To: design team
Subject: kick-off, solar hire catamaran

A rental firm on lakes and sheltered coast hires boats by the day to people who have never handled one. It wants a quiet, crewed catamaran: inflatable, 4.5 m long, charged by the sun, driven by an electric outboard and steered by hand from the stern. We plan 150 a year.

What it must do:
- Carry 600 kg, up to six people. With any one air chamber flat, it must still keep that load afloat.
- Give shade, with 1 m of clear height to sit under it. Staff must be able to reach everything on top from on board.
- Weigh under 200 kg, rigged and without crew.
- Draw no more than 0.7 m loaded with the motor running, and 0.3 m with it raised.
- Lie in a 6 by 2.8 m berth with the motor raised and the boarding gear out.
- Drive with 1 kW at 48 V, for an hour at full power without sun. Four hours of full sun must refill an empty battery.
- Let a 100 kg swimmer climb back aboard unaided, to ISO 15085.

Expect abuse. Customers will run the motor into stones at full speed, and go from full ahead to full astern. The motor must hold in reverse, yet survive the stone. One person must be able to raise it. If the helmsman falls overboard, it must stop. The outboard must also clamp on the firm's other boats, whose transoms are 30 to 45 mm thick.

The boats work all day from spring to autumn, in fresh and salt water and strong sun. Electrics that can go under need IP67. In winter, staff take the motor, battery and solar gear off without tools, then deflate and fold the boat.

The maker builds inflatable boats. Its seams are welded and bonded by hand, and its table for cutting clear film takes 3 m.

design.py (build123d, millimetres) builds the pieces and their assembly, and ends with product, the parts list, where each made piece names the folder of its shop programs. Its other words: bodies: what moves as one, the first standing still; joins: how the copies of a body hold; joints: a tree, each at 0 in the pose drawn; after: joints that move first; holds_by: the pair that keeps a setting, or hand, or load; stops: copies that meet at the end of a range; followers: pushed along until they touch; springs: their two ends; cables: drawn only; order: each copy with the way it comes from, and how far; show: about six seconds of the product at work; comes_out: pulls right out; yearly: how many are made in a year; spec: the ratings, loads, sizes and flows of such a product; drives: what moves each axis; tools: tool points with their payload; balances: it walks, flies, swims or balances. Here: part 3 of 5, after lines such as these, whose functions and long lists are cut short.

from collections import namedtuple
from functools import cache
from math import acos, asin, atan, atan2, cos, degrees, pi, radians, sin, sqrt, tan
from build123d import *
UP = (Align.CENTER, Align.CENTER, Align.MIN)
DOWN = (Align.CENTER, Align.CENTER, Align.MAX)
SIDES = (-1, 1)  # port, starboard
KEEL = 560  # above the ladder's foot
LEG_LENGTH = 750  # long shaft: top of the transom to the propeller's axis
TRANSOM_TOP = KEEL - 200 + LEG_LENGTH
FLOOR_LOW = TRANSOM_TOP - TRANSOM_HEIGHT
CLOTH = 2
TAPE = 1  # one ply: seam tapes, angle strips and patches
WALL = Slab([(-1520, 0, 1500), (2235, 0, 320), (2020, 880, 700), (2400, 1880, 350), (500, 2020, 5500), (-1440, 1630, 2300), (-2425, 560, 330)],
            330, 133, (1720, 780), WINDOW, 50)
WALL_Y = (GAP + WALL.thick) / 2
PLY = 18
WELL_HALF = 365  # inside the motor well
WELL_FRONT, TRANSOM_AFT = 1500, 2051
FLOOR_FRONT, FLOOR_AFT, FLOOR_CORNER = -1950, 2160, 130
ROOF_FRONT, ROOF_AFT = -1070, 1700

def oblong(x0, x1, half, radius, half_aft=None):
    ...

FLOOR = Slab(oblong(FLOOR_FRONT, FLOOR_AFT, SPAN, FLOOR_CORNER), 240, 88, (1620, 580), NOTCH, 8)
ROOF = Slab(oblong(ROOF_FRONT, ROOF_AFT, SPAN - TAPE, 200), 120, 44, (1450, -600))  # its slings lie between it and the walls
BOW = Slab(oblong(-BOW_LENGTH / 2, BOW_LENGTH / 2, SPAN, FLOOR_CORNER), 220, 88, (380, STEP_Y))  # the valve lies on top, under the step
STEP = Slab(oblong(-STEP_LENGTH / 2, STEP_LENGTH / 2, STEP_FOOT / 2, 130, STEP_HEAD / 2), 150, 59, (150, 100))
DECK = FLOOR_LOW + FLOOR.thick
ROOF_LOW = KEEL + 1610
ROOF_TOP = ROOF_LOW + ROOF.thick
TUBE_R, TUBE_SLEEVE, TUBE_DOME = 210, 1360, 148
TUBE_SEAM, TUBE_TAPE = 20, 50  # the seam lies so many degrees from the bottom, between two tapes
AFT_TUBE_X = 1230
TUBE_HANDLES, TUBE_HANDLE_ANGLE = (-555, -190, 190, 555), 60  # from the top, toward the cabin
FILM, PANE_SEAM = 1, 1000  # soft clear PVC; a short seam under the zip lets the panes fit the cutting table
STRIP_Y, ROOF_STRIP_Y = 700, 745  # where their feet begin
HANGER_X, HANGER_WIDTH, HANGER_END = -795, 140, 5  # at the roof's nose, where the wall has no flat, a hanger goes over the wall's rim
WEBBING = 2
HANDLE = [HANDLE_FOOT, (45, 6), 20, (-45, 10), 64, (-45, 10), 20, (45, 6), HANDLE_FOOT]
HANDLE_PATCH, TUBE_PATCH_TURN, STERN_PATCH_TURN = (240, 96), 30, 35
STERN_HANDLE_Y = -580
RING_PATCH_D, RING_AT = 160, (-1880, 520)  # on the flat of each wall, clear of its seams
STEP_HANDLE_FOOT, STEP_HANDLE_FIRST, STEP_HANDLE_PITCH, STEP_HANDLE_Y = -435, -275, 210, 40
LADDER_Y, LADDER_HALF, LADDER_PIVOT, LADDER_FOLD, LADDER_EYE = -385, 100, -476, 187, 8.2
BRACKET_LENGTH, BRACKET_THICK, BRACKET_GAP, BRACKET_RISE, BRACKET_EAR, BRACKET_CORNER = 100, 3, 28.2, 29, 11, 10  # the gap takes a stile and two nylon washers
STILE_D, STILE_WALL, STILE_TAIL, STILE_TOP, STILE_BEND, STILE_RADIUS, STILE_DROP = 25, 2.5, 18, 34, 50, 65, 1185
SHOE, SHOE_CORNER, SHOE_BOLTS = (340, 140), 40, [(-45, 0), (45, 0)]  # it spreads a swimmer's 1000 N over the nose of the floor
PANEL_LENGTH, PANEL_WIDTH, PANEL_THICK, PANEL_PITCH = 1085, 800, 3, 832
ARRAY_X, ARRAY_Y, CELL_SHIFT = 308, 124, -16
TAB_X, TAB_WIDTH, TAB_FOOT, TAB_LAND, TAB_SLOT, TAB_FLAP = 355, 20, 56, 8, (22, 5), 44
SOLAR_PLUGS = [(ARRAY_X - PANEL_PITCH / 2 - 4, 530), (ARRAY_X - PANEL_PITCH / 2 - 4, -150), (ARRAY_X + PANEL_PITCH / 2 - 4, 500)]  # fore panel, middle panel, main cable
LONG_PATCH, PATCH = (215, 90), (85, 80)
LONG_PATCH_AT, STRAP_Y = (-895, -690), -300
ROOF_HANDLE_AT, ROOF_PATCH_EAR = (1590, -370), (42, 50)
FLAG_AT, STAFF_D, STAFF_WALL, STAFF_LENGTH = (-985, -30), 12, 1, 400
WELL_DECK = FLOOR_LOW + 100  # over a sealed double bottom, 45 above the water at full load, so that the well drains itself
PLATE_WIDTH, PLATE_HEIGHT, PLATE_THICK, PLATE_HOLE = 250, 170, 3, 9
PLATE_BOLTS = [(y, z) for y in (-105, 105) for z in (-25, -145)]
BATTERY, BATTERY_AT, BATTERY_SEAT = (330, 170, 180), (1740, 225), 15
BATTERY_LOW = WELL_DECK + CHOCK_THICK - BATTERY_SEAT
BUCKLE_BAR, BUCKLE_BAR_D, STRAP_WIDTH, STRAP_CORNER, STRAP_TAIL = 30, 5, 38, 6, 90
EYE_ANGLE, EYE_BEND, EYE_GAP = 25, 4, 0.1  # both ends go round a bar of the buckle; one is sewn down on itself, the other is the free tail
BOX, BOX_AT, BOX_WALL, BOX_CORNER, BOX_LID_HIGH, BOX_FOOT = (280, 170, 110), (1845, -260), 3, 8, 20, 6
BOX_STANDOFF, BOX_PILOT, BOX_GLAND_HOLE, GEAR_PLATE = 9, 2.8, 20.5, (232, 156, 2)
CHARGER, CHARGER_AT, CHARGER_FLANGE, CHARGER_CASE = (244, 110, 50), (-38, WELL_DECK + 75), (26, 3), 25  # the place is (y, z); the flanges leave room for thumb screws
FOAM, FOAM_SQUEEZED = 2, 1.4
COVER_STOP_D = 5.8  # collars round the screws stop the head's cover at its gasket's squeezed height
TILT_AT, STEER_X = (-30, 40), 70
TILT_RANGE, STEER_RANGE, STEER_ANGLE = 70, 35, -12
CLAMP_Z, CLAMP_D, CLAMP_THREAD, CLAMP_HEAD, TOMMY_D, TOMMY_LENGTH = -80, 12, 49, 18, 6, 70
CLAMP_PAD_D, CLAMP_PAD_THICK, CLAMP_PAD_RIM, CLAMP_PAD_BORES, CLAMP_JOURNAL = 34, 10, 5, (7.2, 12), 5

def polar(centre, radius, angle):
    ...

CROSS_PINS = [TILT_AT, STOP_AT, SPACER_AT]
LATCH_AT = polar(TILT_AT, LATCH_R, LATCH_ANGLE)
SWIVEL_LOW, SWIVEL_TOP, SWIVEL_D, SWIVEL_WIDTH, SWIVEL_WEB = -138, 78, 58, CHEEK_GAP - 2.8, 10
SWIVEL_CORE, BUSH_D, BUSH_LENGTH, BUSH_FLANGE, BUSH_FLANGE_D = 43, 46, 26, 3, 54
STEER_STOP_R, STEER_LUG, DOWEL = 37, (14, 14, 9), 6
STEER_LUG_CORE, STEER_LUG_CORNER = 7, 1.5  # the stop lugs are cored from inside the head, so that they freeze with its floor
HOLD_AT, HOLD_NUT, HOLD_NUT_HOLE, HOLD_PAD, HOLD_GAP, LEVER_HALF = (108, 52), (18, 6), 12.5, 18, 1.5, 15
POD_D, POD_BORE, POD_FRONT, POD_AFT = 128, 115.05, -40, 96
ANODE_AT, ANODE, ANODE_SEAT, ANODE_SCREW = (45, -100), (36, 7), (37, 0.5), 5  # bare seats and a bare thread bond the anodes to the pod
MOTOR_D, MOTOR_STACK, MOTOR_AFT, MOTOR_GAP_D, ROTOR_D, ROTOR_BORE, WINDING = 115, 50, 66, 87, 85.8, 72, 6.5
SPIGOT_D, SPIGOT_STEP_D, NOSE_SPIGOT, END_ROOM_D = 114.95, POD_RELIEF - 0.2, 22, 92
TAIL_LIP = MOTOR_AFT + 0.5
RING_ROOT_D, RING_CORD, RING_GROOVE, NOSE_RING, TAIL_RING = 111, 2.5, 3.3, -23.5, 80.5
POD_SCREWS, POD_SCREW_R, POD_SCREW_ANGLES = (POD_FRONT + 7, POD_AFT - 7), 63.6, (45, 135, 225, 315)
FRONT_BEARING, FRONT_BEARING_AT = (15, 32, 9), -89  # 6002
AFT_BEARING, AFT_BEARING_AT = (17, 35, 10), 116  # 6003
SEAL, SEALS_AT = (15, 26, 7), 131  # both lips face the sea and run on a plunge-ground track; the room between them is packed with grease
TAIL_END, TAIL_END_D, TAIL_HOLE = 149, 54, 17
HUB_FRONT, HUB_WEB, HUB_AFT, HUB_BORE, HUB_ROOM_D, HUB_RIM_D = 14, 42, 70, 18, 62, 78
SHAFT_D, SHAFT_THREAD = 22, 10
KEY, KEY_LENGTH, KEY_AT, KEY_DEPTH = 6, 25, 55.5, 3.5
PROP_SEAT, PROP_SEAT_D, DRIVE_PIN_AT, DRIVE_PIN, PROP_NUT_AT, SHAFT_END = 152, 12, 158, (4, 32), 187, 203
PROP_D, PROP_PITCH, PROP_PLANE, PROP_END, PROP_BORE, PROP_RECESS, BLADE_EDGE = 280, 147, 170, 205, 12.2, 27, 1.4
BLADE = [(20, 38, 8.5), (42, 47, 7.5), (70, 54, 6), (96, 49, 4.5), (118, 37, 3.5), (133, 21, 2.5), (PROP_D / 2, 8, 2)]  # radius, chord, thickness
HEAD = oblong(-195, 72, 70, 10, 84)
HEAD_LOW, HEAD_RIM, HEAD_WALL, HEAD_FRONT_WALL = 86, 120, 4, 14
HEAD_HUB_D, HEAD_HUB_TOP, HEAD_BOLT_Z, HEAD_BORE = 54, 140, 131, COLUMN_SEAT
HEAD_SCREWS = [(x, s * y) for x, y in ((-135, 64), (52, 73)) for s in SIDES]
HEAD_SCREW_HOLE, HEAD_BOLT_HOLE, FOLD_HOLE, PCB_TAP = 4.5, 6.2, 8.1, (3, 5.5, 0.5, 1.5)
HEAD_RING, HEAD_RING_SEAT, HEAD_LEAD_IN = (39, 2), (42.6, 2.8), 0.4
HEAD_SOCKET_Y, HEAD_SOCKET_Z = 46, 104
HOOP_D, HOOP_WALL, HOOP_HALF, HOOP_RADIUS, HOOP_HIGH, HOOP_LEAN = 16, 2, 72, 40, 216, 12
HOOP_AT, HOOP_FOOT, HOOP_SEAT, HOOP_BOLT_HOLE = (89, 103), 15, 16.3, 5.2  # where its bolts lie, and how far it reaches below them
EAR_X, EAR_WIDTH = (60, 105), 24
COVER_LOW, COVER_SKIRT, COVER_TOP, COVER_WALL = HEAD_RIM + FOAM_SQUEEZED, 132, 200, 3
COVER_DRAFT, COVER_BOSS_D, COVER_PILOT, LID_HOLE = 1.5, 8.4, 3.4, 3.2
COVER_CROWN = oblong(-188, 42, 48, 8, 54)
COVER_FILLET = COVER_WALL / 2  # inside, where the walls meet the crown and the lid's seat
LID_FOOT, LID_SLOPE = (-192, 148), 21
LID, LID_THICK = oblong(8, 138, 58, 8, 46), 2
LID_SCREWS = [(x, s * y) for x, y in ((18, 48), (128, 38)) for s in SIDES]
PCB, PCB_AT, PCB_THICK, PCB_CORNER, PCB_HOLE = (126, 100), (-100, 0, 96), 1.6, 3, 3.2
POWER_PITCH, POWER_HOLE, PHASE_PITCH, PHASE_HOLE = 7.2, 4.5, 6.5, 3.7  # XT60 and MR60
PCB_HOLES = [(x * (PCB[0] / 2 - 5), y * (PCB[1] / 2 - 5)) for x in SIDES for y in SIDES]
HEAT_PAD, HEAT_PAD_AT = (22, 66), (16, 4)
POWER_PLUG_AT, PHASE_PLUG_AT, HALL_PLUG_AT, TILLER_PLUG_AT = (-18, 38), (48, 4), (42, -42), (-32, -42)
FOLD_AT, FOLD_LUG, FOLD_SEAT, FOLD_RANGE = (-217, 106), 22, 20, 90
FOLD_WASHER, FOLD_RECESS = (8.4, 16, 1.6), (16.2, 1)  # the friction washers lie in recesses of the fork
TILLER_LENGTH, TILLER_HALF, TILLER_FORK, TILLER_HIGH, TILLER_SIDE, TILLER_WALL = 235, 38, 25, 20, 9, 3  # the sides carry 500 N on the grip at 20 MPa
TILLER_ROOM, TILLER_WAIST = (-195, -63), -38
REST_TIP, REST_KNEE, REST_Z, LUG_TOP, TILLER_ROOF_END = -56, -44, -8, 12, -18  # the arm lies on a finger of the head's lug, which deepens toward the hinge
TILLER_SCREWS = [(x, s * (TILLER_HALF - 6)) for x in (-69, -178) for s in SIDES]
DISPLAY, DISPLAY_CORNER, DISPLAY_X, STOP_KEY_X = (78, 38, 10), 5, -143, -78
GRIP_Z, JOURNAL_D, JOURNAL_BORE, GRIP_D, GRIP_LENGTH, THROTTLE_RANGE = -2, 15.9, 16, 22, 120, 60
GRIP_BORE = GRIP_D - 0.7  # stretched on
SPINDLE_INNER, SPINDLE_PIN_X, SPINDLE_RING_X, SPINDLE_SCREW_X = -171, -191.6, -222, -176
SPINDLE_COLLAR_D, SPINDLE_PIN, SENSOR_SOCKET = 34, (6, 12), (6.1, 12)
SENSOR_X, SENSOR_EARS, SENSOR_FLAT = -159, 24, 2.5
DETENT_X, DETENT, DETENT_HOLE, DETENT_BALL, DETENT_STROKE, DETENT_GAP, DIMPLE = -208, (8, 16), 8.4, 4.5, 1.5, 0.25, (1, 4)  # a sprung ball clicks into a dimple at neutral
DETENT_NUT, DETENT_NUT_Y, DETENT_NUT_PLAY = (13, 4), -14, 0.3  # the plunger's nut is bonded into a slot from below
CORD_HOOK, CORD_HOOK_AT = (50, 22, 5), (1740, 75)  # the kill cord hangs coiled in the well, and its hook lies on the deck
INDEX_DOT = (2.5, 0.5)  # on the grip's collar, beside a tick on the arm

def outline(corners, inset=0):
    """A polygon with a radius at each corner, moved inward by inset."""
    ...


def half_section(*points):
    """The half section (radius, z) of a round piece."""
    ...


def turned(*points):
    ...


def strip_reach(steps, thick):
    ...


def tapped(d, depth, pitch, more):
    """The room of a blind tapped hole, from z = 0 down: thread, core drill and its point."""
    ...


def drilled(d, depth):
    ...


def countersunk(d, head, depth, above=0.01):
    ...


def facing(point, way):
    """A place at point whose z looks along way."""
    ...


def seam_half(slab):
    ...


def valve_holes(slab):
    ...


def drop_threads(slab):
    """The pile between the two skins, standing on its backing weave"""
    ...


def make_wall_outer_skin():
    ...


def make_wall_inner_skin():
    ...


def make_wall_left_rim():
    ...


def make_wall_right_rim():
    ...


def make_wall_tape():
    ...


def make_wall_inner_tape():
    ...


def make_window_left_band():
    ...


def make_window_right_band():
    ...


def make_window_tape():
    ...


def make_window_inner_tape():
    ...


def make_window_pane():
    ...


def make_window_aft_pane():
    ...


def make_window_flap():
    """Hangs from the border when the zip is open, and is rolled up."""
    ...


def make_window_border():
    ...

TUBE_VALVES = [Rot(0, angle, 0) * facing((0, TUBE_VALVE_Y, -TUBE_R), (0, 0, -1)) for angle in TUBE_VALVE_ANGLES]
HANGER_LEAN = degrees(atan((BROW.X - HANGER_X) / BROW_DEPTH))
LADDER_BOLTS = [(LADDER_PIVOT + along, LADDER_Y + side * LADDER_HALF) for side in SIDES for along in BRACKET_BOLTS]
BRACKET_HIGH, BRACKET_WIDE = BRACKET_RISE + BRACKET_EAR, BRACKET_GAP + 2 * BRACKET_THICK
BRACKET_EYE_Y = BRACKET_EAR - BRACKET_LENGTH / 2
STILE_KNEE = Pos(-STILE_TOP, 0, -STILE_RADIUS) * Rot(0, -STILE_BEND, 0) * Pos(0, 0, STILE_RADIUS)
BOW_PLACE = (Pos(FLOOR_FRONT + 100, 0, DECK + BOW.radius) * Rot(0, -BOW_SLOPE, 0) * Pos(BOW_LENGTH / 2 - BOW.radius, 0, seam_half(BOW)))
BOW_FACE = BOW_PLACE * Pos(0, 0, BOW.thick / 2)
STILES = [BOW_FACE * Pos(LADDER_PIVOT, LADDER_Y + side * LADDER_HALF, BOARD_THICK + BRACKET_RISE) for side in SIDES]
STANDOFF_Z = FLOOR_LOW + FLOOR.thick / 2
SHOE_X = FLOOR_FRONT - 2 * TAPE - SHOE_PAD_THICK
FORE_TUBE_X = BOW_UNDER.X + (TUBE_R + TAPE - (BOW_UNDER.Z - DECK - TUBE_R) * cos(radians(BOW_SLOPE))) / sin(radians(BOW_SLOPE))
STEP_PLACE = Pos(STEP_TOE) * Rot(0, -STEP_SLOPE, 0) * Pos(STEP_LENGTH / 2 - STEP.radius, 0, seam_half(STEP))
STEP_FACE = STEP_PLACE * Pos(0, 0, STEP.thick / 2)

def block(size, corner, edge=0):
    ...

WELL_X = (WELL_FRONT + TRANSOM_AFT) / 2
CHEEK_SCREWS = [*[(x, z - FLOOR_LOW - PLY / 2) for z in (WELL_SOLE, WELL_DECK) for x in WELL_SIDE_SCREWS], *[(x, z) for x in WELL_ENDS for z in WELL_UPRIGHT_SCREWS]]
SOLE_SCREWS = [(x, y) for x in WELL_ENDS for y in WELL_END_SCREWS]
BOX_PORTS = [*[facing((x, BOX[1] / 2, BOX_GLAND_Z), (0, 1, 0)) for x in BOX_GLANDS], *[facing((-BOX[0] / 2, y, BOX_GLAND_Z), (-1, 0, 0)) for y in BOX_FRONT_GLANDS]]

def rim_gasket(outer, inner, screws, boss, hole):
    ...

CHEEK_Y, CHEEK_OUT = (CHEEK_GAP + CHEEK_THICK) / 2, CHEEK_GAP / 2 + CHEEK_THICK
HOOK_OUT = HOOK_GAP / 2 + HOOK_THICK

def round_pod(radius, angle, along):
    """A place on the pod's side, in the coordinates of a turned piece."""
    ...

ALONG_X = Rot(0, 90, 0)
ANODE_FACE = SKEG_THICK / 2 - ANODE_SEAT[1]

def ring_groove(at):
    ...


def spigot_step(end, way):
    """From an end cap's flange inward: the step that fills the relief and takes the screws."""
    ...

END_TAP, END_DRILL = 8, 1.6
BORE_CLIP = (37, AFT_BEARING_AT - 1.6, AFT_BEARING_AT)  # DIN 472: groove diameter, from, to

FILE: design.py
def make_pod_tail():
    """Its thin lip lengthens the pilot and stops short of the stator."""
    bore, mouth, shoulder, seals = AFT_BEARING[1] / 2, AFT_BEARING_AT - 5, AFT_BEARING_AT + AFT_BEARING[2], SEALS_AT + 2 * SEAL[2]
    with BuildPart() as tail:
        with BuildSketch(Plane.XZ):
            with BuildLine():
                TangentArc((POD_D / 2, POD_AFT), (TAIL_END_D / 2, TAIL_END), tangent=(0, 1))
                Polyline((TAIL_END_D / 2, TAIL_END), (TAIL_HOLE / 2, TAIL_END), (TAIL_HOLE / 2, seals), (SEAL[1] / 2, seals), (SEAL[1] / 2, SEALS_AT - 0.5), (SEAL[1] / 2 + 0.5, SEALS_AT - 2),
                         (15, SEALS_AT - 2), (15, shoulder), (bore, shoulder), (bore, BORE_CLIP[2]), (BORE_CLIP[0] / 2, BORE_CLIP[2]), (BORE_CLIP[0] / 2, BORE_CLIP[1]),
                         (bore, BORE_CLIP[1]), (bore, mouth + 0.5), (bore + 0.5, mouth), (bore + 5, mouth), (END_ROOM_D / 2, mouth - 10), (END_ROOM_D / 2, MOTOR_AFT + 9),
                         (RING_ROOT_D / 2, MOTOR_AFT + 9), (RING_ROOT_D / 2, TAIL_LIP), (SPIGOT_D / 2 - 0.5, TAIL_LIP), (SPIGOT_D / 2, TAIL_LIP + 1),
                         *ring_groove(TAIL_RING), *spigot_step(POD_AFT, -1)[::-1], (POD_D / 2, POD_AFT))
            make_face()
        revolve(axis=Axis.Z)
        with Locations(*[round_pod(SPIGOT_STEP_D / 2, angle, POD_SCREWS[1]) for angle in POD_SCREW_ANGLES]):
            add(tapped(4, END_TAP, 0.7, END_DRILL), mode=Mode.SUBTRACT)
    return tail.part


HUB_CLIP = (17, HUB_WEB - 1.3, HUB_WEB)  # DIN 471: groove diameter, from, to
BEARING_CLIP = (16.2, AFT_BEARING_AT + AFT_BEARING[2], AFT_BEARING_AT + AFT_BEARING[2] + 1.1)
SHAFT_THREAD_AT = PROP_NUT_AT - 3


def make_shaft(stock=0):
    """stock: what is left on the seals' track for the grinder."""

    def groove(r, clip):
        return [(r, clip[1]), (clip[0] / 2, clip[1]), (clip[0] / 2, clip[2]), (r, clip[2])]

    front, hub, aft, seal, prop = FRONT_BEARING[0] / 2, HUB_BORE / 2 - 0.01, AFT_BEARING[0] / 2, SEAL[0] / 2 + stock, PROP_SEAT_D / 2
    step, stud = FRONT_BEARING_AT + FRONT_BEARING[2], SHAFT_THREAD / 2
    with BuildPart() as shaft:
        revolve(half_section((0, FRONT_BEARING_AT), (front - 0.5, FRONT_BEARING_AT), (front, FRONT_BEARING_AT + 0.5), (front, step), (hub - 0.4, step), (hub, step + 0.4),
                             *groove(hub, HUB_CLIP), (hub, HUB_AFT), (SHAFT_D / 2, HUB_AFT), (SHAFT_D / 2, AFT_BEARING_AT), (aft, AFT_BEARING_AT), *groove(aft, BEARING_CLIP),
                             (aft, SEALS_AT - 2.4), (aft - 0.4, SEALS_AT - 2), (seal, SEALS_AT - 2), (seal, PROP_SEAT - 3), (seal - 1, PROP_SEAT), (prop, PROP_SEAT),
                             (prop, SHAFT_THREAD_AT - 1), (stud, SHAFT_THREAD_AT), (stud, SHAFT_END - 1), (stud - 1, SHAFT_END), (0, SHAFT_END)), Axis.Z)
        with BuildSketch(Plane.YZ.offset(HUB_BORE / 2 - KEY_DEPTH)):
            with Locations((0, KEY_AT)):
                SlotOverall(KEY_LENGTH, KEY, rotation=90)
        extrude(amount=KEY, mode=Mode.SUBTRACT)
        with Locations(facing((0, 0, DRIVE_PIN_AT), (1, 0, 0))):
            Cylinder(DRIVE_PIN[0] / 2, 40, mode=Mode.SUBTRACT)
    return shaft.part


HUB_KEYWAY = HUB_BORE / 2 + 2.8


def make_rotor_hub():
    seat, bore, room, rim = ROTOR_BORE / 2 - 0.025, HUB_BORE / 2, HUB_ROOM_D / 2, HUB_RIM_D / 2
    with BuildPart() as hub:
        revolve(half_section((room, HUB_FRONT), (seat - 0.6, HUB_FRONT), (seat, HUB_FRONT + 1), (seat, HUB_AFT - 2), (rim, HUB_AFT - 2), (rim, HUB_AFT),
                             (bore + 0.5, HUB_AFT), (bore, HUB_AFT - 0.5), (bore, HUB_WEB), (room, HUB_WEB)), Axis.Z)
        Box(HUB_KEYWAY, KEY, 200, align=(Align.MIN, Align.CENTER, Align.CENTER), mode=Mode.SUBTRACT)
    return hub.part


def make_key():
    with BuildPart() as key:
        with BuildSketch():
            SlotOverall(KEY_LENGTH, KEY)
        extrude(amount=KEY)
    return key.part


def ring(inner, outer, z0, z1):
    return turned((inner / 2, z0), (outer / 2, z0), (outer / 2, z1), (inner / 2, z1))


def make_stator_stack():
    with BuildPart() as stack:
        add(ring(MOTOR_GAP_D, MOTOR_D, 0, MOTOR_STACK))
        with PolarLocations(MOTOR_GAP_D / 2, 24):
            Box(2.4, 1.2, MOTOR_STACK, align=UP, mode=Mode.SUBTRACT)
    return stack.part


def make_stator_windings():
    with BuildPart() as windings:
        for z in (-WINDING, MOTOR_STACK):
            add(ring(MOTOR_GAP_D + 2.6, MOTOR_D - 5.6, z, z + WINDING))
        ends = windings.edges().filter_by(GeomType.CIRCLE).group_by(Axis.Z)
        chamfer(ends[0] + ends[-1], 2)
        with Locations((0, 0, -WINDING), (0, 0, MOTOR_STACK + WINDING)):
            with PolarLocations(LEAD_R, 24):
                Box(12, 1.3, 1.5 * WINDING, mode=Mode.SUBTRACT)
    return windings.part


LEAD_R, LEAD_ANGLES, LEAD_END = 50, (202.5, 172.5, 157.5), MOTOR_STACK + WINDING + 5


def make_stator_leads():
    """Three phase leads, and the board of the Hall sensors and the thermistor."""
    top = MOTOR_STACK + WINDING
    with BuildPart() as leads:
        with BuildSketch(Plane.XY.offset(top)):
            Circle(LEAD_R + 2)
            Circle(MOTOR_GAP_D / 2 + 0.4, mode=Mode.SUBTRACT)
        extrude(amount=1.2)
        with Locations(*[(*polar((0, 0), LEAD_R, angle), top) for angle in LEAD_ANGLES]):
            Cylinder(1.75, LEAD_END - top, align=UP)
        with Locations((LEAD_R - 4, 0, top)):
            Box(4, 10, 2.5, align=UP)
            Cylinder(1.5, LEAD_END - top, align=UP)
        with Locations((0, 0, top + 0.5)):
            with PolarLocations(MOTOR_GAP_D / 2 + 0.65, 3, -8.6, 25.7):
                Box(1, 2.8, WINDING + 0.3, align=DOWN)
    return leads.part


def make_rotor():
    with BuildPart() as rotor:
        add(ring(ROTOR_BORE, ROTOR_D, -2, MOTOR_STACK + 2))
        with PolarLocations(ROTOR_D / 2, 28):
            Box(7.6, 0.5, 4 * MOTOR_STACK, mode=Mode.SUBTRACT)
    return rotor.part


def bearing_rings(size):
    bore, outer, width = size
    between = bore + 0.32 * (outer - bore)
    return ring(bore, between, 0, width), ring(between + 0.1, outer, 0, width)


def make_shaft_seal():
    r, outer, w = SEAL[0] / 2, SEAL[1] / 2, SEAL[2]
    return turned((r + 1.5, 0), (outer - 0.4, 0), (outer, 0.7), (outer, w - 0.7), (outer - 0.4, w), (outer - 1.5, w), (outer - 1.5, 2), (r + 2.1, 2),
                  (r + 2.6, w - 1.4), (r + 1.6, w - 0.4), (r, w - 2))


def make_bore_circlip():
    with BuildPart() as clip:
        add(ring(30.2, BORE_CLIP[0], 0, 1.5))
        Box(6.8, BORE_CLIP[0], 4, align=(Align.CENTER, Align.MAX, Align.CENTER), mode=Mode.SUBTRACT)
    return clip.part


def shaft_circlip(groove, thick, lug, back, hole, wide, gap):
    """DIN 471, fitted."""
    inner, eye = groove / 2, (gap + wide) / 2
    with BuildPart() as clip:
        with BuildSketch() as flat:
            with Locations((0, 0.2 * back)):
                Circle(inner + 0.8 * back)
            with Locations((-eye, -0.6 * inner), (eye, -0.6 * inner)):
                Rectangle(wide, inner + lug, align=(Align.CENTER, Align.MAX))
            Circle(inner + lug, mode=Mode.INTERSECT)
            Circle(inner, mode=Mode.SUBTRACT)
            Rectangle(gap, inner + 2 * lug, align=(Align.CENTER, Align.MAX), mode=Mode.SUBTRACT)
            fillet(flat.vertices(), 0.15 * back)
            with Locations(*[(side * eye, -sqrt((inner + lug - hole) ** 2 - eye**2)) for side in SIDES]):
                Circle(hole / 2, mode=Mode.SUBTRACT)
        extrude(amount=thick)
    return clip.part


def o_ring(bore, cord):
    with BuildPart() as piece:
        Torus((bore + cord) / 2, cord / 2)
    return piece.part


def blade_edges(radius, chord):
    """The middles (x, z) of a section's leading and trailing edge."""
    angle = degrees(atan(PROP_PITCH / (2 * pi * radius)))
    return polar((0, PROP_PLANE), chord / 2, -angle), polar((0, PROP_PLANE), chord / 2, 180 - angle)


def propeller_casting():
    hub, recess, front = TAIL_END_D / 2, PROP_RECESS / 2, TAIL_END + 1.5
    with BuildPart() as propeller:
        for radius, chord, thick in BLADE:
            (x0, z0), (x1, z1) = blade_edges(radius, chord)
            land, deep = BLADE_EDGE / 2, thick * chord / (x0 - x1)
            with BuildSketch(Plane.XZ.offset(-radius)):
                with BuildLine():  # flat face aft, arched back forward
                    Polyline((x1, z1 - land), (x1, z1 + land), (x0, z0 + land), (x0, z0 - land))
                    Bezier((x0, z0 - land), (0, PROP_PLANE + 3 * land - 2 * deep), (x1, z1 - land))
                make_face()
        blade = loft()
        add(blade, rotation=(0, 0, 180))
        revolve(half_section((0, front), (hub, front), (hub, PROP_NUT_AT), (17, PROP_END), (recess, PROP_END), (recess, PROP_NUT_AT), (0, PROP_NUT_AT)), Axis.Z)
        add(turned((0, TAIL_END), (8.5, TAIL_END), (8.5, PROP_SEAT + 1), (0, PROP_SEAT + 1)), mode=Mode.SUBTRACT)
        with Locations((0, 0, DRIVE_PIN_AT + DRIVE_PIN[0] / 2)):  # the drive pin takes torque and thrust
            Box(DRIVE_PIN[1] + 1, DRIVE_PIN[0] + 0.4, 20, align=DOWN, mode=Mode.SUBTRACT)
    return propeller.part


def make_propeller():
    """Right-handed."""
    with BuildPart() as propeller:
        add(propeller_casting())
        Cylinder(PROP_BORE / 2, PROP_END, align=UP, mode=Mode.SUBTRACT)
    return propeller.part


def make_anode():
    r, high = ANODE[0] / 2, ANODE[1]
    return turned((2.7, 0), (r, 0), (r - 1, 2), (r - 5, high - 1), (10, high), (8, high), (8, 2.5), (2.7, 2.5))


# ================================================================ head
STEER_STOPS = [Rot(0, 0, side * STEER_RANGE) * Pos(STEER_STOP_R, side * (SWIVEL_WEB + STEER_LUG[1]) / 2) for side in SIDES]
PCB_SCREWS = [(PCB_AT[0] + x, PCB_AT[1] + y) for x, y in PCB_HOLES]
HEAD_FRONT = HEAD[0][0]
HEAD_SOCKETS = ((HEAD_SOCKET_Y, 20), (-HEAD_SOCKET_Y, 16))  # power, tiller
HEAD_SEAT = SWIVEL_TOP + BUSH_FLANGE


HOOP_PLACE = Pos(HOOP_AT[0], 0, HOOP_AT[1]) * Rot(0, -HOOP_LEAN, 0)
HOOP_SEATS = [HOOP_PLACE * Pos(0, side * HOOP_HALF) for side in SIDES]


def head_room():
    with BuildSketch() as room:
        add(outline(HEAD, HEAD_WALL))
        with Locations((HEAD_FRONT, 0)):
            Rectangle(2 * HEAD_FRONT_WALL, 200, mode=Mode.SUBTRACT)
        with Locations(*[(x, y + 10 * y / abs(y)) for x, y in HEAD_SCREWS]):  # bosses of the cover screws
            SlotCenterToCenter(20, 12, rotation=90, mode=Mode.SUBTRACT)
    return room.sketch


def lug_core():
    with BuildPart() as core:
        Box(STEER_LUG_CORE, STEER_LUG_CORE, STEER_LUG[2] + 1, align=UP)
        fillet(core.edges().filter_by(Axis.Z) + core.edges().group_by(Axis.Z)[0], STEER_LUG_CORNER)
    return core.part


def head_casting(bore):
    x, z = FOLD_AT
    lug = [(x + REST_TIP, HEAD_LOW, 3), (HEAD_FRONT + 2, HEAD_LOW, 0), (HEAD_FRONT + 2, z + LUG_TOP, 0), (x - LUG_TOP, z + LUG_TOP, 10), (x + REST_KNEE, z + REST_Z, 6), (x + REST_TIP, z + REST_Z, 2)]
    with BuildPart() as base:
        extrude(Pos(0, 0, HEAD_LOW) * outline(HEAD), HEAD_RIM - HEAD_LOW)
        for side in SIDES:  # ears of the tilt handle, which continue the side walls
            extrude(Pos(0, side * HOOP_HALF, HEAD_LOW) * outline(oblong(*EAR_X, EAR_WIDTH / 2, 5)), HEAD_RIM - HEAD_LOW)
        extrude(Pos(0, 0, HEAD_LOW + HEAD_WALL) * head_room(), HEAD_RIM, dir=(0, 0, 1), mode=Mode.SUBTRACT)
        fillet(base.faces().filter_by(Plane.XY).sort_by(Axis.Z)[1].edges(), 1.5)
        with Locations((0, 0, HEAD_SEAT)):
            Cylinder(HEAD_HUB_D / 2, HEAD_HUB_TOP - HEAD_SEAT, align=UP)
        with Locations((0, 0, HEAD_LOW)):
            with Locations(*PCB_SCREWS):
                Cylinder(4, PCB_AT[2] - HEAD_LOW, align=UP)
            with Locations(*STEER_STOPS):
                Box(*STEER_LUG, align=DOWN)
                with Locations((0, 0, HEAD_WALL - STEER_LUG[2])):
                    add(lug_core(), mode=Mode.SUBTRACT)
            with Locations((PCB_AT[0] + HEAT_PAD_AT[0], HEAT_PAD_AT[1])):  # plateau under the MOSFETs
                add(block((*HEAT_PAD, PCB_AT[2] - 1 - HEAD_LOW), 3))
            Box(6, 156, 30, align=UP)  # ribs from the hub
            Box(70, 6, 30, align=(Align.MIN, Align.CENTER, Align.MIN))
            Box(14, HEAD_HUB_D + 2, HEAD_HUB_TOP - HEAD_LOW, align=UP)  # flats for the cross bolt
        with BuildPart(mode=Mode.ADD) as hinge:
            extrude(Plane.XZ * outline(lug), FOLD_LUG / 2, both=True)
            chamfer([e for face in hinge.faces().filter_by(Plane.XZ) for e in face.edges() if e.center().X < HEAD_FRONT + 1], 0.8)
        Cylinder(bore / 2, 400, mode=Mode.SUBTRACT)
    return base.part


def make_head_base():
    with BuildPart() as base:
        add(head_casting(HEAD_BORE))
        with Locations(*HEAD_SCREWS):
            Hole(HEAD_SCREW_HOLE / 2)
        with Locations(*[(x, y, PCB_AT[2]) for x, y in PCB_SCREWS]):
            add(tapped(*PCB_TAP), mode=Mode.SUBTRACT)
        with Locations((0, 0, HEAD_SEAT)):
            Cylinder(HEAD_RING_SEAT[0] / 2, HEAD_RING_SEAT[1], align=UP, mode=Mode.SUBTRACT)
        for d, z in ((HEAD_RING_SEAT[0], HEAD_SEAT), (HEAD_BORE, HEAD_SEAT + HEAD_RING_SEAT[1])):
            with Locations((0, 0, z)):
                Cone(d / 2 + HEAD_LEAD_IN, d / 2, HEAD_LEAD_IN, align=UP, mode=Mode.SUBTRACT)
        with Locations(facing((0, 0, HEAD_BOLT_Z), (0, 1, 0))):
            Cylinder(HEAD_BOLT_HOLE / 2, 2 * HEAD_HUB_D, mode=Mode.SUBTRACT)
        with Locations(facing((FOLD_AT[0], 0, FOLD_AT[1]), (0, 1, 0))):
            Cylinder(FOLD_HOLE / 2, 2 * FOLD_LUG, mode=Mode.SUBTRACT)
        for y, d in HEAD_SOCKETS:
            with Locations(facing((HEAD_FRONT, y, HEAD_SOCKET_Z), (1, 0, 0))):
                Cylinder(d / 2, HEAD_FRONT_WALL + 1, align=UP, mode=Mode.SUBTRACT)
        with Locations(*HOOP_SEATS):
            Cylinder(HOOP_SEAT / 2, 2 * (HEAD_RIM - HEAD_LOW), mode=Mode.SUBTRACT)
            Cylinder(HOOP_BOLT_HOLE / 2, 2 * EAR_WIDTH, rotation=(90, 0, 0), mode=Mode.SUBTRACT)
    return base.part


def make_tilt_handle():
    top = HOOP_HIGH - HOOP_FOOT
    with BuildPart() as hoop:
        with BuildLine(Plane.YZ) as path:
            FilletPolyline((-HOOP_HALF, -HOOP_FOOT), (-HOOP_HALF, top), (HOOP_HALF, top), (HOOP_HALF, -HOOP_FOOT), radius=HOOP_RADIUS)
        with BuildSketch(Plane.XY.offset(-HOOP_FOOT)):
            with Locations((0, -HOOP_HALF)):
                Circle(HOOP_D / 2)
                Circle(HOOP_D / 2 - HOOP_WALL, mode=Mode.SUBTRACT)
        sweep(path=path.wire())
        Cylinder(HOOP_BOLT_HOLE / 2, 3 * HOOP_HALF, rotation=(90, 0, 0), mode=Mode.SUBTRACT)
    return hoop.part


def make_head_gasket():
    return rim_gasket(outline(HEAD), outline(HEAD, HEAD_WALL + 1), HEAD_SCREWS, 7, COVER_STOP_D / 2 + 0.15)


LID_PLACE = Pos(LID_FOOT[0], 0, LID_FOOT[1]) * Rot(0, -LID_SLOPE, 0)


def cover_body(inset=0):
    skirt = inset + (COVER_SKIRT - COVER_LOW) * tan(radians(COVER_DRAFT))
    with BuildPart() as body:
        loft([Pos(0, 0, COVER_LOW) * outline(HEAD, inset), Pos(0, 0, COVER_SKIRT) * outline(HEAD, skirt), Pos(0, 0, COVER_TOP - inset) * outline(COVER_CROWN, 0.7 * inset)], ruled=True)
        split(bisect_by=Plane(LID_PLACE).offset(-inset), keep=Keep.BOTTOM)
    return body.part

def cover_moulding():
    high, boss = COVER_TOP - COVER_LOW, COVER_BOSS_D / 2
    with BuildPart() as cover:
        add(cover_body(COVER_WALL))
        fillet([e for e in cover.edges() if min(v.Z for v in e.vertices()) > COVER_SKIRT + 1], COVER_FILLET)
        with BuildSketch(Plane.XY.offset(COVER_LOW)) as ribs:
            with Locations(*[(x, y + 10 * y / abs(y)) for x, y in HEAD_SCREWS]):
                Rectangle(0.6 * COVER_WALL, 20)
        extrude(ribs.sketch, high, taper=-0.6, mode=Mode.SUBTRACT)
        with Locations(*[(x, y, COVER_LOW) for x, y in HEAD_SCREWS]):
            Cone(boss, boss + 0.75, high, align=UP, mode=Mode.SUBTRACT)
        with BuildPart(mode=Mode.PRIVATE) as pilots:  # cored down to the wall
            with Locations(*[(x, y, COVER_LOW) for x, y in HEAD_SCREWS]):
                Cone(COVER_PILOT / 2, COVER_PILOT / 2 - 0.75, high, align=UP)
            add(cover_body(COVER_WALL - 0.5), mode=Mode.INTERSECT)
        room = cover.part
        add(cover_body(), mode=Mode.REPLACE)
        add(room, mode=Mode.SUBTRACT)
        extrude(LID_PLACE * outline(LID, 20), 2 * COVER_WALL, dir=(0, 0, -1), mode=Mode.SUBTRACT)
        add(pilots.part, mode=Mode.SUBTRACT)
        with Locations(*[(x, y, COVER_LOW) for x, y in HEAD_SCREWS]):
            Cylinder(COVER_STOP_D / 2, FOAM_SQUEEZED, align=DOWN)
            Cylinder(COVER_PILOT / 2, FOAM_SQUEEZED, align=DOWN, mode=Mode.SUBTRACT)
    return cover.part


LID_SEATS = [LID_PLACE * Pos(x, y) for x, y in LID_SCREWS]


def make_head_cover():
    with BuildPart() as cover:
        add(cover_moulding())
        with Locations(*LID_SEATS):
            Cylinder(LID_HOLE / 2, 3 * COVER_WALL, mode=Mode.SUBTRACT)
    return cover.part


def drilled_plate(face, holes, d, thick):
    with BuildPart() as piece:
        extrude(face, thick, dir=(0, 0, 1))
        with Locations(*holes):
            Hole(d / 2)
    return piece.part


def make_head_lid():
    return drilled_plate(outline(LID), LID_SCREWS, LID_HOLE, LID_THICK)


def make_controller_board():
    with BuildPart() as board:
        add(block((*PCB, PCB_THICK), PCB_CORNER))
        with Locations(*PCB_HOLES):
            Hole(PCB_HOLE / 2)
        with Locations(POWER_PLUG_AT), GridLocations(POWER_PITCH, 0, 2, 1):
            Hole(POWER_HOLE / 2)
        with Locations(PHASE_PLUG_AT), GridLocations(0, PHASE_PITCH, 1, 3):
            Hole(PHASE_HOLE / 2)
    return board.part


def plug(size):
    """A keyed socket on the board with its plug in it."""
    with BuildPart() as piece:
        Box(*size, align=UP)
        chamfer(piece.edges().filter_by(Axis.Z).group_by(Axis.X)[-1], 0.25 * min(size[:2]))
    return piece.part


POWER_PLUG, PHASE_PLUG, HALL_PLUG, TILLER_PLUG = (15.5, 8, 24), (8, 21, 24), (17.4, 5.8, 10), (22.4, 5.8, 10)


# ================================================================ tiller, from its hinge
TILLER_CABLE = (-88, -TILLER_HALF, 4)


def make_tiller_arm():
    low, slot, nose = -TILLER_HIGH, FOLD_LUG / 2 + FOLD_WASHER[2] - FOLD_RECESS[1], -TILLER_LENGTH
    side = [(nose, -19, 0), (TILLER_ROOM[0] - 6, -TILLER_HALF, 30), (TILLER_ROOM[1] + 4, -TILLER_HALF, 10), (TILLER_WAIST, -TILLER_FORK, 20), (TILLER_HIGH, -TILLER_FORK, 0)]
    fan = [polar((0, GRIP_Z), r, -90 + side * THROTTLE_RANGE) for r, side in ((26, -1), (26, 1))]
    with BuildPart() as arm:
        extrude(outline(side + [(x, -y, r) for x, y, r in side[::-1]]), TILLER_HIGH, both=True)
        chamfer([e for e in arm.edges().group_by(Axis.Z)[-1] if abs(e.center().Y) > 1], 2)
        extrude(Plane.XZ * outline([(nose, low, 0), (TILLER_HIGH, low, TILLER_HIGH - 0.5), (TILLER_HIGH, -low, TILLER_HIGH - 0.5), (nose, -low, 6)]), TILLER_HALF, both=True, mode=Mode.INTERSECT)
        with Locations(*[(-8, side * (slot + 5), TILLER_HIGH) for side in SIDES]):  # pads that meet the head when it is folded
            Box(10, 8, 2 * (HEAD_FRONT - FOLD_AT[0] - TILLER_HIGH))
        with BuildSketch(Plane.XZ):  # the fork, whose roof rests on the finger of the lug
            Polygon((REST_TIP - 3, 2 * low), (-2 * low, 2 * low), (-2 * low, -2 * low), (TILLER_ROOF_END, -2 * low), (TILLER_ROOF_END, LUG_TOP - 2), (REST_KNEE - 3, REST_Z), (REST_TIP - 3, REST_Z), align=None)
        extrude(amount=slot, both=True, mode=Mode.SUBTRACT)
        with Locations(facing((0, 0, 0), (0, 1, 0))):
            Cylinder(4.15, 80, mode=Mode.SUBTRACT)
            Cylinder(FOLD_RECESS[0] / 2, 2 * (slot + FOLD_RECESS[1]), mode=Mode.SUBTRACT)
        with Locations(*[facing((0, side * FOLD_SEAT, 0), (0, side, 0)) for side in SIDES]):
            Cylinder(11, 10, align=UP, mode=Mode.SUBTRACT)
        extrude(Pos(0, 0, low) * outline(oblong(TILLER_ROOM[0] + 7, TILLER_ROOM[1], TILLER_HALF - TILLER_SIDE, 4)), 2 * TILLER_HIGH - TILLER_WALL, mode=Mode.SUBTRACT)
        with BuildSketch(Plane.YZ.offset(TILLER_ROOM[0])):  # the throttle's stop pin swings in this fan
            Polygon((0, GRIP_Z), fan[0], (fan[0][0], low - 5), (fan[1][0], low - 5), fan[1], align=None)
            offset(amount=SPINDLE_PIN[0] / 2)
        extrude(amount=8, mode=Mode.SUBTRACT)
        with Locations(*[(x, y, low) for x, y in TILLER_SCREWS]):
            Cylinder(4.5, 2 * TILLER_HIGH - 2, align=UP)
            Cylinder(1.15, 11, align=UP, mode=Mode.SUBTRACT)
        with Locations(*[(SENSOR_X, side * (SENSOR_EARS + 1), GRIP_Z) for side in SIDES]):
            Box(10, 10, TILLER_HIGH - GRIP_Z - 2, align=UP)
        with Locations(*[(SENSOR_X, side * SENSOR_EARS, GRIP_Z) for side in SIDES]):
            Cylinder(1.15, 10, align=UP, mode=Mode.SUBTRACT)
        with Locations((DISPLAY_X, 0, TILLER_HIGH - TILLER_WALL)):
            add(block((DISPLAY[0] + 0.6, DISPLAY[1] + 0.6, 2 * TILLER_WALL), DISPLAY_CORNER), mode=Mode.SUBTRACT)
        with Locations((STOP_KEY_X, 0, TILLER_HIGH)):
            Cylinder(12.3, 2, mode=Mode.SUBTRACT)
        with Locations(facing((nose, 0, GRIP_Z), (1, 0, 0))):
            Cylinder(JOURNAL_BORE / 2, TILLER_ROOM[0] + 8 - nose, align=UP, mode=Mode.SUBTRACT)
            Cone(JOURNAL_BORE / 2 + 1, JOURNAL_BORE / 2, 2, align=UP, mode=Mode.SUBTRACT)
        with Locations(facing((DETENT_X, 0, GRIP_Z), (0, -1, 0))):
            Cylinder(DETENT_HOLE / 2, TILLER_HALF, align=UP, mode=Mode.SUBTRACT)
        with BuildSketch(Plane.XZ.offset(-DETENT_NUT_Y)):  # the slot of the plunger's nut
            with Locations((DETENT_X, GRIP_Z)):
                RegularPolygon((DETENT_NUT[0] + DETENT_NUT_PLAY) / 2, 6, major_radius=False, rotation=90)
                Rectangle(DETENT_NUT[0] + DETENT_NUT_PLAY, TILLER_HIGH, align=(Align.CENTER, Align.MAX))
        extrude(amount=DETENT_NUT[1] + DETENT_NUT_PLAY, mode=Mode.SUBTRACT)
        with Locations((nose + 14, 0, TILLER_HIGH)):  # the tick of neutral
            Box(16, 1.5, 1.6, mode=Mode.SUBTRACT)
        with Locations(facing(TILLER_CABLE, (0, 1, 0))):
            Cylinder(6.15, 2 * TILLER_SIDE + 2, mode=Mode.SUBTRACT)
    return arm.part


def make_tiller_plate():
    return drilled_plate(outline(oblong(TILLER_ROOM[0] - 1, TILLER_ROOM[1] + 2, TILLER_HALF - 1, 6)), TILLER_SCREWS, LID_HOLE, LID_THICK)


SPINDLE_COLLAR = -TILLER_LENGTH - 0.4
SPINDLE_END = SPINDLE_COLLAR - 6 - GRIP_LENGTH
SPINDLE_GROOVE = (12.9, SPINDLE_RING_X - 1.35, SPINDLE_RING_X + 1.35)
DIMPLE_SEAT, INDEX_SEAT = facing((0, -JOURNAL_D / 2, DETENT_X), (0, -1, 0)), facing((-SPINDLE_COLLAR_D / 2, 0, SPINDLE_COLLAR - 2.5), (-1, 0, 0))
BALL_HIGH = DETENT_BALL / sqrt(2) - DIMPLE[1] / 2  # the seated ball's centre above the journal
BALL_OUT = DETENT_BALL / 2 - BALL_HIGH + DETENT_GAP  # beyond its body


def make_throttle_spindle():
    r, collar, (root, first, last) = JOURNAL_D / 2, SPINDLE_COLLAR_D / 2, SPINDLE_GROOVE
    with BuildPart() as spindle:
        revolve(half_section((0, SPINDLE_END), (GRIP_D / 2 - 1, SPINDLE_END), (GRIP_D / 2, SPINDLE_END + 1), (GRIP_D / 2, SPINDLE_COLLAR - 6), (collar - 1, SPINDLE_COLLAR - 6),
                             (collar, SPINDLE_COLLAR - 5), (collar, SPINDLE_COLLAR), (r, SPINDLE_COLLAR), (r, first), (root / 2, first), (root / 2, last), (r, last), (r, SPINDLE_INNER - 1),
                             (r - 0.6, SPINDLE_INNER), (0, SPINDLE_INNER)), Axis.Z)
        with Locations((0, 0, SPINDLE_INNER)):
            add(drilled(*SENSOR_SOCKET), mode=Mode.SUBTRACT)
        with Locations(facing((0, 0, SPINDLE_SCREW_X), (1, 0, 0))):  # M3
            Cylinder(1.5, JOURNAL_D, align=UP, mode=Mode.SUBTRACT)
        with Locations(facing((r, 0, SPINDLE_PIN_X), (1, 0, 0))):
            add(drilled(*SPINDLE_PIN), mode=Mode.SUBTRACT)
        with Locations(DIMPLE_SEAT):
            add(countersunk(*DIMPLE, 2), mode=Mode.SUBTRACT)
            add(drilled(DIMPLE[0], 2), mode=Mode.SUBTRACT)
        with Locations(INDEX_SEAT):
            add(drilled(*INDEX_DOT), mode=Mode.SUBTRACT)
    return spindle.part


def make_detent_body():
    r = DETENT[0] / 2
    with BuildPart() as body:
        revolve(half_section((DETENT_BALL / 2 + 0.05, 0), (r - 0.6, 0), (r, 0.6), (r, DETENT[1]), (0, DETENT[1]), (0, 10), (DETENT_BALL / 2 + 0.05, 10)), Axis.Z)
        with Locations((0, 0, DETENT[1])):
            Box(DETENT[0], 1.2, 3, mode=Mode.SUBTRACT)
    return body.part


def make_detent_ball():
    with BuildPart() as ball:
        Sphere(DETENT_BALL / 2)
    return ball.part


def make_grip():
    with BuildPart() as grip:
        revolve(half_section((0, -4), (13, -4), (17, 0), (18, 60), (16, GRIP_LENGTH - 8), (19, GRIP_LENGTH - 4), (19, GRIP_LENGTH), (GRIP_BORE / 2, GRIP_LENGTH), (GRIP_BORE / 2, 0), (0, 0)), Axis.Z)
        with PolarLocations(18, 12):
            Box(3, 2, GRIP_LENGTH - 14, align=UP, mode=Mode.SUBTRACT)
    return grip.part


def make_throttle_sensor():
    with BuildPart() as sensor:
        with Locations(ALONG_X):
            Cylinder(11, 18)
        with BuildSketch():
            SlotOverall(2 * SENSOR_EARS + 8, 9, rotation=90)
        extrude(amount=-2)
        with Locations(*[(0, side * SENSOR_EARS) for side in SIDES]):
            Hole(1.6)
        with Locations(ALONG_X):
            Cylinder(3.03, 10, align=DOWN, mode=Mode.SUBTRACT)
    return sensor.part


def make_throttle_sensor_shaft():
    """The set screw bears on its flat."""
    with BuildPart() as shaft:
        add(dowel(6, 20))
        with Locations((SENSOR_FLAT, 0, 0)):
            Box(2, 6, 9, align=(Align.MIN, Align.CENTER, Align.MIN), mode=Mode.SUBTRACT)
    return shaft.part


def make_display():
    with BuildPart() as display:
        with Locations((0, 0, -DISPLAY[2])):
            add(block(DISPLAY, DISPLAY_CORNER))
        add(block((DISPLAY[0] + 10, DISPLAY[1] + 10, 3), 6, 1))
        with Locations((10, 0, 3)):
            Box(48, 30, 1, mode=Mode.SUBTRACT)
        with Locations((-29, -10, 3), (-29, 10, 3)):
            Cylinder(6, 1.2, align=UP)
    return display.part


def make_stop_key():
    with BuildPart() as key:
        revolve(half_section((0, 0), (12, 0), (12, 3), (14, 5), (14, 8), (10, 10), (0, 10)), Axis.Z)
        with Locations((0, 16, 6.5)):
            Torus(4.5, 1.5)
    return key.part


def make_cord_hook():
    """The kill cord's snap hook, which goes on the helmsman's life jacket. Its gate is drawn shut and as one with it"""
    with BuildPart() as hook:
        with BuildSketch():
            SlotOverall(*CORD_HOOK[:2], align=(Align.MAX, Align.CENTER))
            offset(amount=-CORD_HOOK[2], mode=Mode.SUBTRACT)
        extrude(amount=CORD_HOOK[2])
        fillet(hook.edges().filter_by(Axis.Z, reverse=True), 0.3 * CORD_HOOK[2])
    return hook.part


# ================================================================ fasteners
def socket(piece_top, flats, depth):
    with BuildPart() as room:
        with BuildSketch(Plane.XY.offset(piece_top)):
            RegularPolygon(flats / 2, 6, major_radius=False)
        extrude(amount=-depth)
    return room.part


def shank(d, length, point=0):
    tip = [(0.1 * d, -length), (d / 2, point * d - length)] if point else [(0.4 * d, -length), (d / 2, 0.1 * d - length)]
    return [(0, -length), *tip]


def cap_screw(d, length, head, key):
    return turned(*shank(d, length), (d / 2, 0), (head / 2, 0), (head / 2, 0.9 * d), (0.45 * head, d), (0, d)) - socket(d, key, 0.55 * d)


def countersunk_screw(d, length, head, key, point=0):
    return turned(*shank(d, length, point), (d / 2, (d - head) / 2), (head / 2, 0), (0, 0)) - socket(0, key, 0.4 * d)


def pan_screw(d, length, head, high, point=0):
    with BuildPart() as screw:
        revolve(half_section(*shank(d, length, point), (d / 2, 0), (head / 2, 0), (head / 2, 0.5 * high), (0.3 * head, high), (0, high)), Axis.Z)
        with Locations(Pos(0, 0, high), Pos(0, 0, high) * Rot(0, 0, 90)):
            Box(0.5 * head, 0.2 * d, high, mode=Mode.SUBTRACT)
    return screw.part


def button_screw(d, length, head, high, key):
    return turned(*shank(d, length), (d / 2, 0), (head / 2, 0), (head / 2, 0.15 * high), (0.4 * head, 0.6 * high), (0.22 * head, high), (0, high)) - socket(high, key, 0.35 * d)


def tapping_screw(d, length):
    return pan_screw(d, length, round(1.9 * d, 1), round(0.83 * d, 1), point=0.8)


def nut(d, flats, high, crown=0):
    with BuildPart() as piece:
        with BuildSketch():
            RegularPolygon(flats / 2, 6, major_radius=False)
        extrude(amount=high)
        if crown:
            revolve(half_section((0, high), (0.47 * flats, high), (0.47 * flats, (high + crown) / 2), (0.4 * flats, crown), (0, crown)), Axis.Z)
        Cylinder(d / 2, 30, align=UP, mode=Mode.SUBTRACT)
    return piece.part


def hexagon_bolt(d, length, flats, high):
    with BuildPart() as bolt:
        revolve(half_section(*shank(d, length), (d / 2, 0), (0, 0)), Axis.Z)
        with BuildSketch():
            RegularPolygon(flats / 2, 6, major_radius=False)
        extrude(amount=high)
    return bolt.part


def dowel(d, length):
    return turned((0, 0), (d / 2 - 0.3, 0), (d / 2, 0.6), (d / 2, length - 0.6), (d / 2 - 0.3, length), (0, length))


# ================================================================ where things stand
FLIP = Rot(180, 0, 0)
WALLS = [Location((0, side * WALL_Y, KEEL), (90, 0, 0)) for side in SIDES]
FLOOR_PLACE = Pos(0, 0, FLOOR_LOW + FLOOR.thick / 2)
ROOF_PLACE = Pos(0, 0, ROOF_LOW + ROOF.thick / 2)
ON_ROOF = Pos(0, 0, ROOF_TOP)
TUBES = [Pos(x, 0, DECK + TUBE_R) * Rot(0, 0, angle) for x, angle in ((FORE_TUBE_X, 180), (AFT_TUBE_X, 0))]  # valves and handles face the cabin
SLEEVES = [tube * Rot(0, TUBE_SEAM, 0) for tube in TUBES]
PANELS = [ON_ROOF * Pos(ARRAY_X + k * PANEL_PITCH, ARRAY_Y) for k in (-1, 0, 1)]
STILE_ENDS = [stile * end for stile in STILES for end in (Pos(STILE_TAIL, 0, 0) * ALONG_X, STILE_KNEE * Pos(-STILE_DROP, 0, 0) * ALONG_X * FLIP)]
BRACKETS = [stile * Location(Plane((0, BRACKET_WIDE / 2, 0), x_dir=(0, 0, -1), z_dir=(0, -1, 0))) * Pos(-BRACKET_EAR, -BRACKET_EYE_Y) for stile in STILES]
BOX_PLACE = Pos(*BOX_AT, WELL_DECK + BOX_FOOT)
BOX_LID = BOX_PLACE * Pos(0, 0, BOX[2])
BOX_PLATE = BOX_PLACE * Pos(0, 0, BOX_WALL + BOX_STANDOFF)
BOX_GEAR = BOX_PLATE * Pos(0, 0, GEAR_PLATE[2])
BATTERY_PLACE = Pos(*BATTERY_AT, BATTERY_LOW)
STRAP_PLACE = BATTERY_PLACE * Location((0, STRAP_CORNER - BATTERY[1] / 2, BATTERY[2] + 2 * WEBBING + EYE_GAP), (0, 0, 90)) * FLIP
CHARGER_PLACE = Location(Plane.YZ.offset(WELL_FRONT + PLY)) * Pos(*CHARGER_AT)
SHOE_PLACE = Location(Plane((SHOE_X, LADDER_Y, STANDOFF_Z), x_dir=(0, 1, 0), z_dir=(-1, 0, 0)))
NUTTED = [*[BOW_FACE * Pos(x, y) for x, y in LADDER_BOLTS], *[SHOE_PLACE * Pos(x, y) for x, y in SHOE_BOLTS]]
HANGERS = [Pos(HANGER_X, side * STRIP_Y, ROOF_LOW) * Rot(0, -HANGER_LEAN, 0) for side in SIDES]
SOLAR_PLUG_PLACES = [ON_ROOF * Location(at + (0,), (0, 0, 90)) for at in SOLAR_PLUGS]
CLAMP = Pos(TRANSOM_AFT + PLATE_THICK, 0, TRANSOM_TOP)
CLAMPED = 2 * PLY + 2 * PLATE_THICK
CLAMP_SCREWS = [CLAMP * Pos(-CLAMPED - CLAMP_PAD_THICK, side * CHEEK_Y, CLAMP_Z) * Rot(0, -90, 0) for side in SIDES]
LEG = CLAMP * Pos(STEER_X, 0, 0) * Rot(0, 0, STEER_ANGLE)
POD = LEG * Pos(0, 0, -LEG_LENGTH)
SHAFT = POD * ALONG_X
MOTOR = POD * Pos(MOTOR_AFT, 0, 0) * Rot(0, -90, 0)
BOARD = LEG * Pos(PCB_AT)
ON_BOARD = BOARD * Pos(0, 0, PCB_THICK)
TILLER = LEG * Pos(FOLD_AT[0], 0, FOLD_AT[1])
SPINDLE = TILLER * Pos(0, 0, GRIP_Z) * ALONG_X
FLAG_PLACE = ON_ROOF * Pos(*FLAG_AT)
DETENT_PLACE = SPINDLE * DIMPLE_SEAT


def layer(slab, side, thick=CLOTH, over=-CLOTH):
    """The place of a flat piece on one face of a slab; over: how far its inner face lies outside that face."""
    return Pos(0, 0, slab.thick / 2 + over if side > 0 else -slab.thick / 2 - over - thick)


def on_face(slab, at, side):
    return Pos(*at, side * slab.thick / 2) * (Rot() if side > 0 else FLIP)


def valve_seats(k):
    """Of all chambers: 0 gives the filling valves, 1 the relief valves."""
    slabs = [*[(wall, WALL, side) for wall, side in zip(WALLS, SIDES)], (FLOOR_PLACE, FLOOR, 1), (ROOF_PLACE, ROOF, -1), (BOW_PLACE, BOW, 1), (STEP_PLACE, STEP, -1)]
    return [*[place * on_face(slab, valve_holes(slab)[k], side) for place, slab, side in slabs], *[sleeve * TUBE_VALVES[k] for sleeve in SLEEVES]]


def round_rim(radius, angle):
    """Where a strip starts that is laid round the y axis, so many degrees from the top."""
    return Rot(0, angle, 0) * Pos(0, 0, radius)


def across(at, y, side=1):
    """A place at (x, z) of a piece that looks to one side."""
    return Pos(at[0], y, at[1]) * Rot(-90 * side, 0, 0)


def upright(x, z):
    return Location(Plane.YZ.offset(x)) * Pos(0, z)


def strip_place(x, y, z, side):
    return Location((x, side * y, z), (0, 0, 90 * side))


CENTRED = Pos(-strip_reach(HANDLE, WEBBING) / 2, 0, 0)
CROSSWISE = Rot(0, 0, 90) * CENTRED
PANES = [wall * layer(WALL, -side, FILM, 0) for wall, side in zip(WALLS, SIDES)]
VALVES, RELIEFS = valve_seats(0), valve_seats(1)
CUP_SAG = TUBE_R - CLOTH - sqrt((TUBE_R - CLOTH) ** 2 - 32**2)
CUPS = [place * Pos(0, 0, -CLOTH - CUP_SAG * (k > 5)) for seats in (VALVES, RELIEFS) for k, place in enumerate(seats)]
STERN_SEAT = FLOOR_PLACE * Pos(FLOOR_AFT, STERN_HANDLE_Y, 0) * ALONG_X
NOSE_SEAT = FLOOR_PLACE * Pos(FLOOR_FRONT, LADDER_Y, 0) * Rot(0, -90, 0)
OVER_SEAM = Pos(-seam_half(FLOOR), 0, -FLOOR.radius) * round_rim(FLOOR.radius, -STERN_PATCH_TURN)
STEP_SEATS = [*[STEP_FACE * Pos(STEP_HANDLE_FIRST + (k + (side < 0) / 2) * STEP_HANDLE_PITCH, side * STEP_HANDLE_Y) for k in range(3) for side in SIDES], STEP_FACE * Pos(STEP_HANDLE_FOOT, 0)]
TUBE_SEATS = [tube * Pos(0, y) * round_rim(TUBE_R, -TUBE_HANDLE_ANGLE) for tube in TUBES for y in TUBE_HANDLES]
HANDLE_SEATS = [*STEP_SEATS[:6], *TUBE_SEATS, ON_ROOF * Pos(*ROOF_HANDLE_AT), STERN_SEAT * Pos(0, 0, TAPE), STEP_SEATS[6]]
HANDLES = [seat * Pos(0, 0, TAPE) * CROSSWISE for seat in HANDLE_SEATS]
TAB_START = PANEL_LENGTH / 2 + TAB_FOOT
TABS = [panel * Pos(x * TAB_X, side * TAB_START) * Rot(0, 0, -90 * side) for panel in PANELS for side in SIDES for x in SIDES]
PATCHES = [ON_ROOF * Pos(ROOF_FRONT + ROOF.radius + PATCH[0] / 2 + 14, STRAP_Y), ON_ROOF * Pos(1580, -700) * Rot(0, 0, 30)]
MOORINGS = [wall * on_face(WALL, RING_AT, -side) for wall, side in zip(WALLS, SIDES)]
LASHINGS = [ON_ROOF * Pos(LONG_PATCH_AT[0] - 70, LONG_PATCH_AT[1], TAPE), STEP_PLACE * on_face(STEP, (400, -190), -1)]
LADDER_PIVOTS = [stile * across((0, 0), side * BRACKET_WIDE / 2, side) for stile, side in zip(STILES, SIDES)]
PIVOT_NUTS = [pivot * Pos(0, 0, -BRACKET_WIDE) * FLIP for pivot in LADDER_PIVOTS]
CHEEKS = [Pos(WELL_X, side * WELL_HALF, FLOOR_LOW) * Rot(0, 0, 90 + 90 * side) * Rot(90, 0, 0) for side in SIDES]
WOOD_SCREWS = [*[cheek * Pos(x, z, PLY) for cheek in CHEEKS for x, z in CHEEK_SCREWS], *[Pos(WELL_X + x, y, FLOOR_LOW) * FLIP for x, y in SOLE_SCREWS]]
PLATE_HEADS = [CLAMP * Pos(0, y, z) * ALONG_X for y, z in PLATE_BOLTS]
PLATE_NUTS = [place * Pos(0, 0, -CLAMPED) * FLIP for place in PLATE_HEADS]
PIN_NUTS = [CLAMP * across(at, side * CHEEK_OUT, side) for at in CROSS_PINS for side in SIDES]
FOLD_SEATS = [TILLER * across((0, 0), side * FOLD_SEAT, side) for side in SIDES]
BOX_GLAND_SEATS = [BOX_PLACE * port for port in BOX_PORTS]
HEAD_SOCKET_SEATS = [LEG * Pos(HEAD_FRONT, y, HEAD_SOCKET_Z) * Rot(0, -90, 0) for y, d in HEAD_SOCKETS]
TILLER_GLAND_SEAT = TILLER * Pos(TILLER_CABLE) * Rot(90, 0, 0)
POD_SCREW_SEATS = [SHAFT * round_pod(POD_SCREW_R, angle, x) for x in POD_SCREWS for angle in POD_SCREW_ANGLES]
ANODES = [POD * across(ANODE_AT, side * ANODE_FACE, side) for side in SIDES]
LATCH = CLAMP * across(LATCH_AT, -CHEEK_OUT, -1)
HOLD = CLAMP * across(HOLD_AT, -HOOK_OUT - HOLD_NUT[1], -1)
HOOP_BOLTS = [LEG * seat * across((0, 0), side * EAR_WIDTH / 2, side) for seat, side in zip(HOOP_SEATS, SIDES)]
HOOP_NUTS = [bolt * Pos(0, 0, -EAR_WIDTH) * FLIP for bolt in HOOP_BOLTS]


def copies(piece, places):
    return [place * piece for place in places]


if __name__ == "__main__":
    front_inner, front_outer = bearing_rings(FRONT_BEARING)
    aft_inner, aft_outer = bearing_rings(AFT_BEARING)
    assembly = Compound(children=[
        *copies(make_wall_outer_skin(), [wall * layer(WALL, -side) for wall, side in zip(WALLS, SIDES)]),  # Wall outer skin
        *copies(make_wall_inner_skin(), [wall * layer(WALL, side) for wall, side in zip(WALLS, SIDES)]),  # Wall inner skin
        *copies(make_wall_left_rim(), WALLS),  # Wall left rim
        *copies(make_wall_right_rim(), WALLS),  # Wall right rim
        *copies(make_wall_tape(), WALLS),  # Wall tape
        *copies(make_wall_inner_tape(), WALLS),  # Wall inner tape
        *copies(drop_threads(WALL), WALLS),  # Wall threads
        *copies(make_window_left_band(), WALLS),  # Window left band
        *copies(make_window_right_band(), WALLS),  # Window right band
        *copies(make_window_tape(), WALLS),  # Window tape
        *copies(make_window_inner_tape(), WALLS),  # Window inner tape
        *copies(make_window_pane(), PANES),  # Window pane
        *copies(make_window_aft_pane(), PANES),  # Window aft pane
        *copies(make_window_flap(), PANES),  # Window flap
        *copies(make_window_border(), [wall * layer(WALL, -side, TAPE, FILM) for wall, side in zip(WALLS, SIDES)]),  # Window border
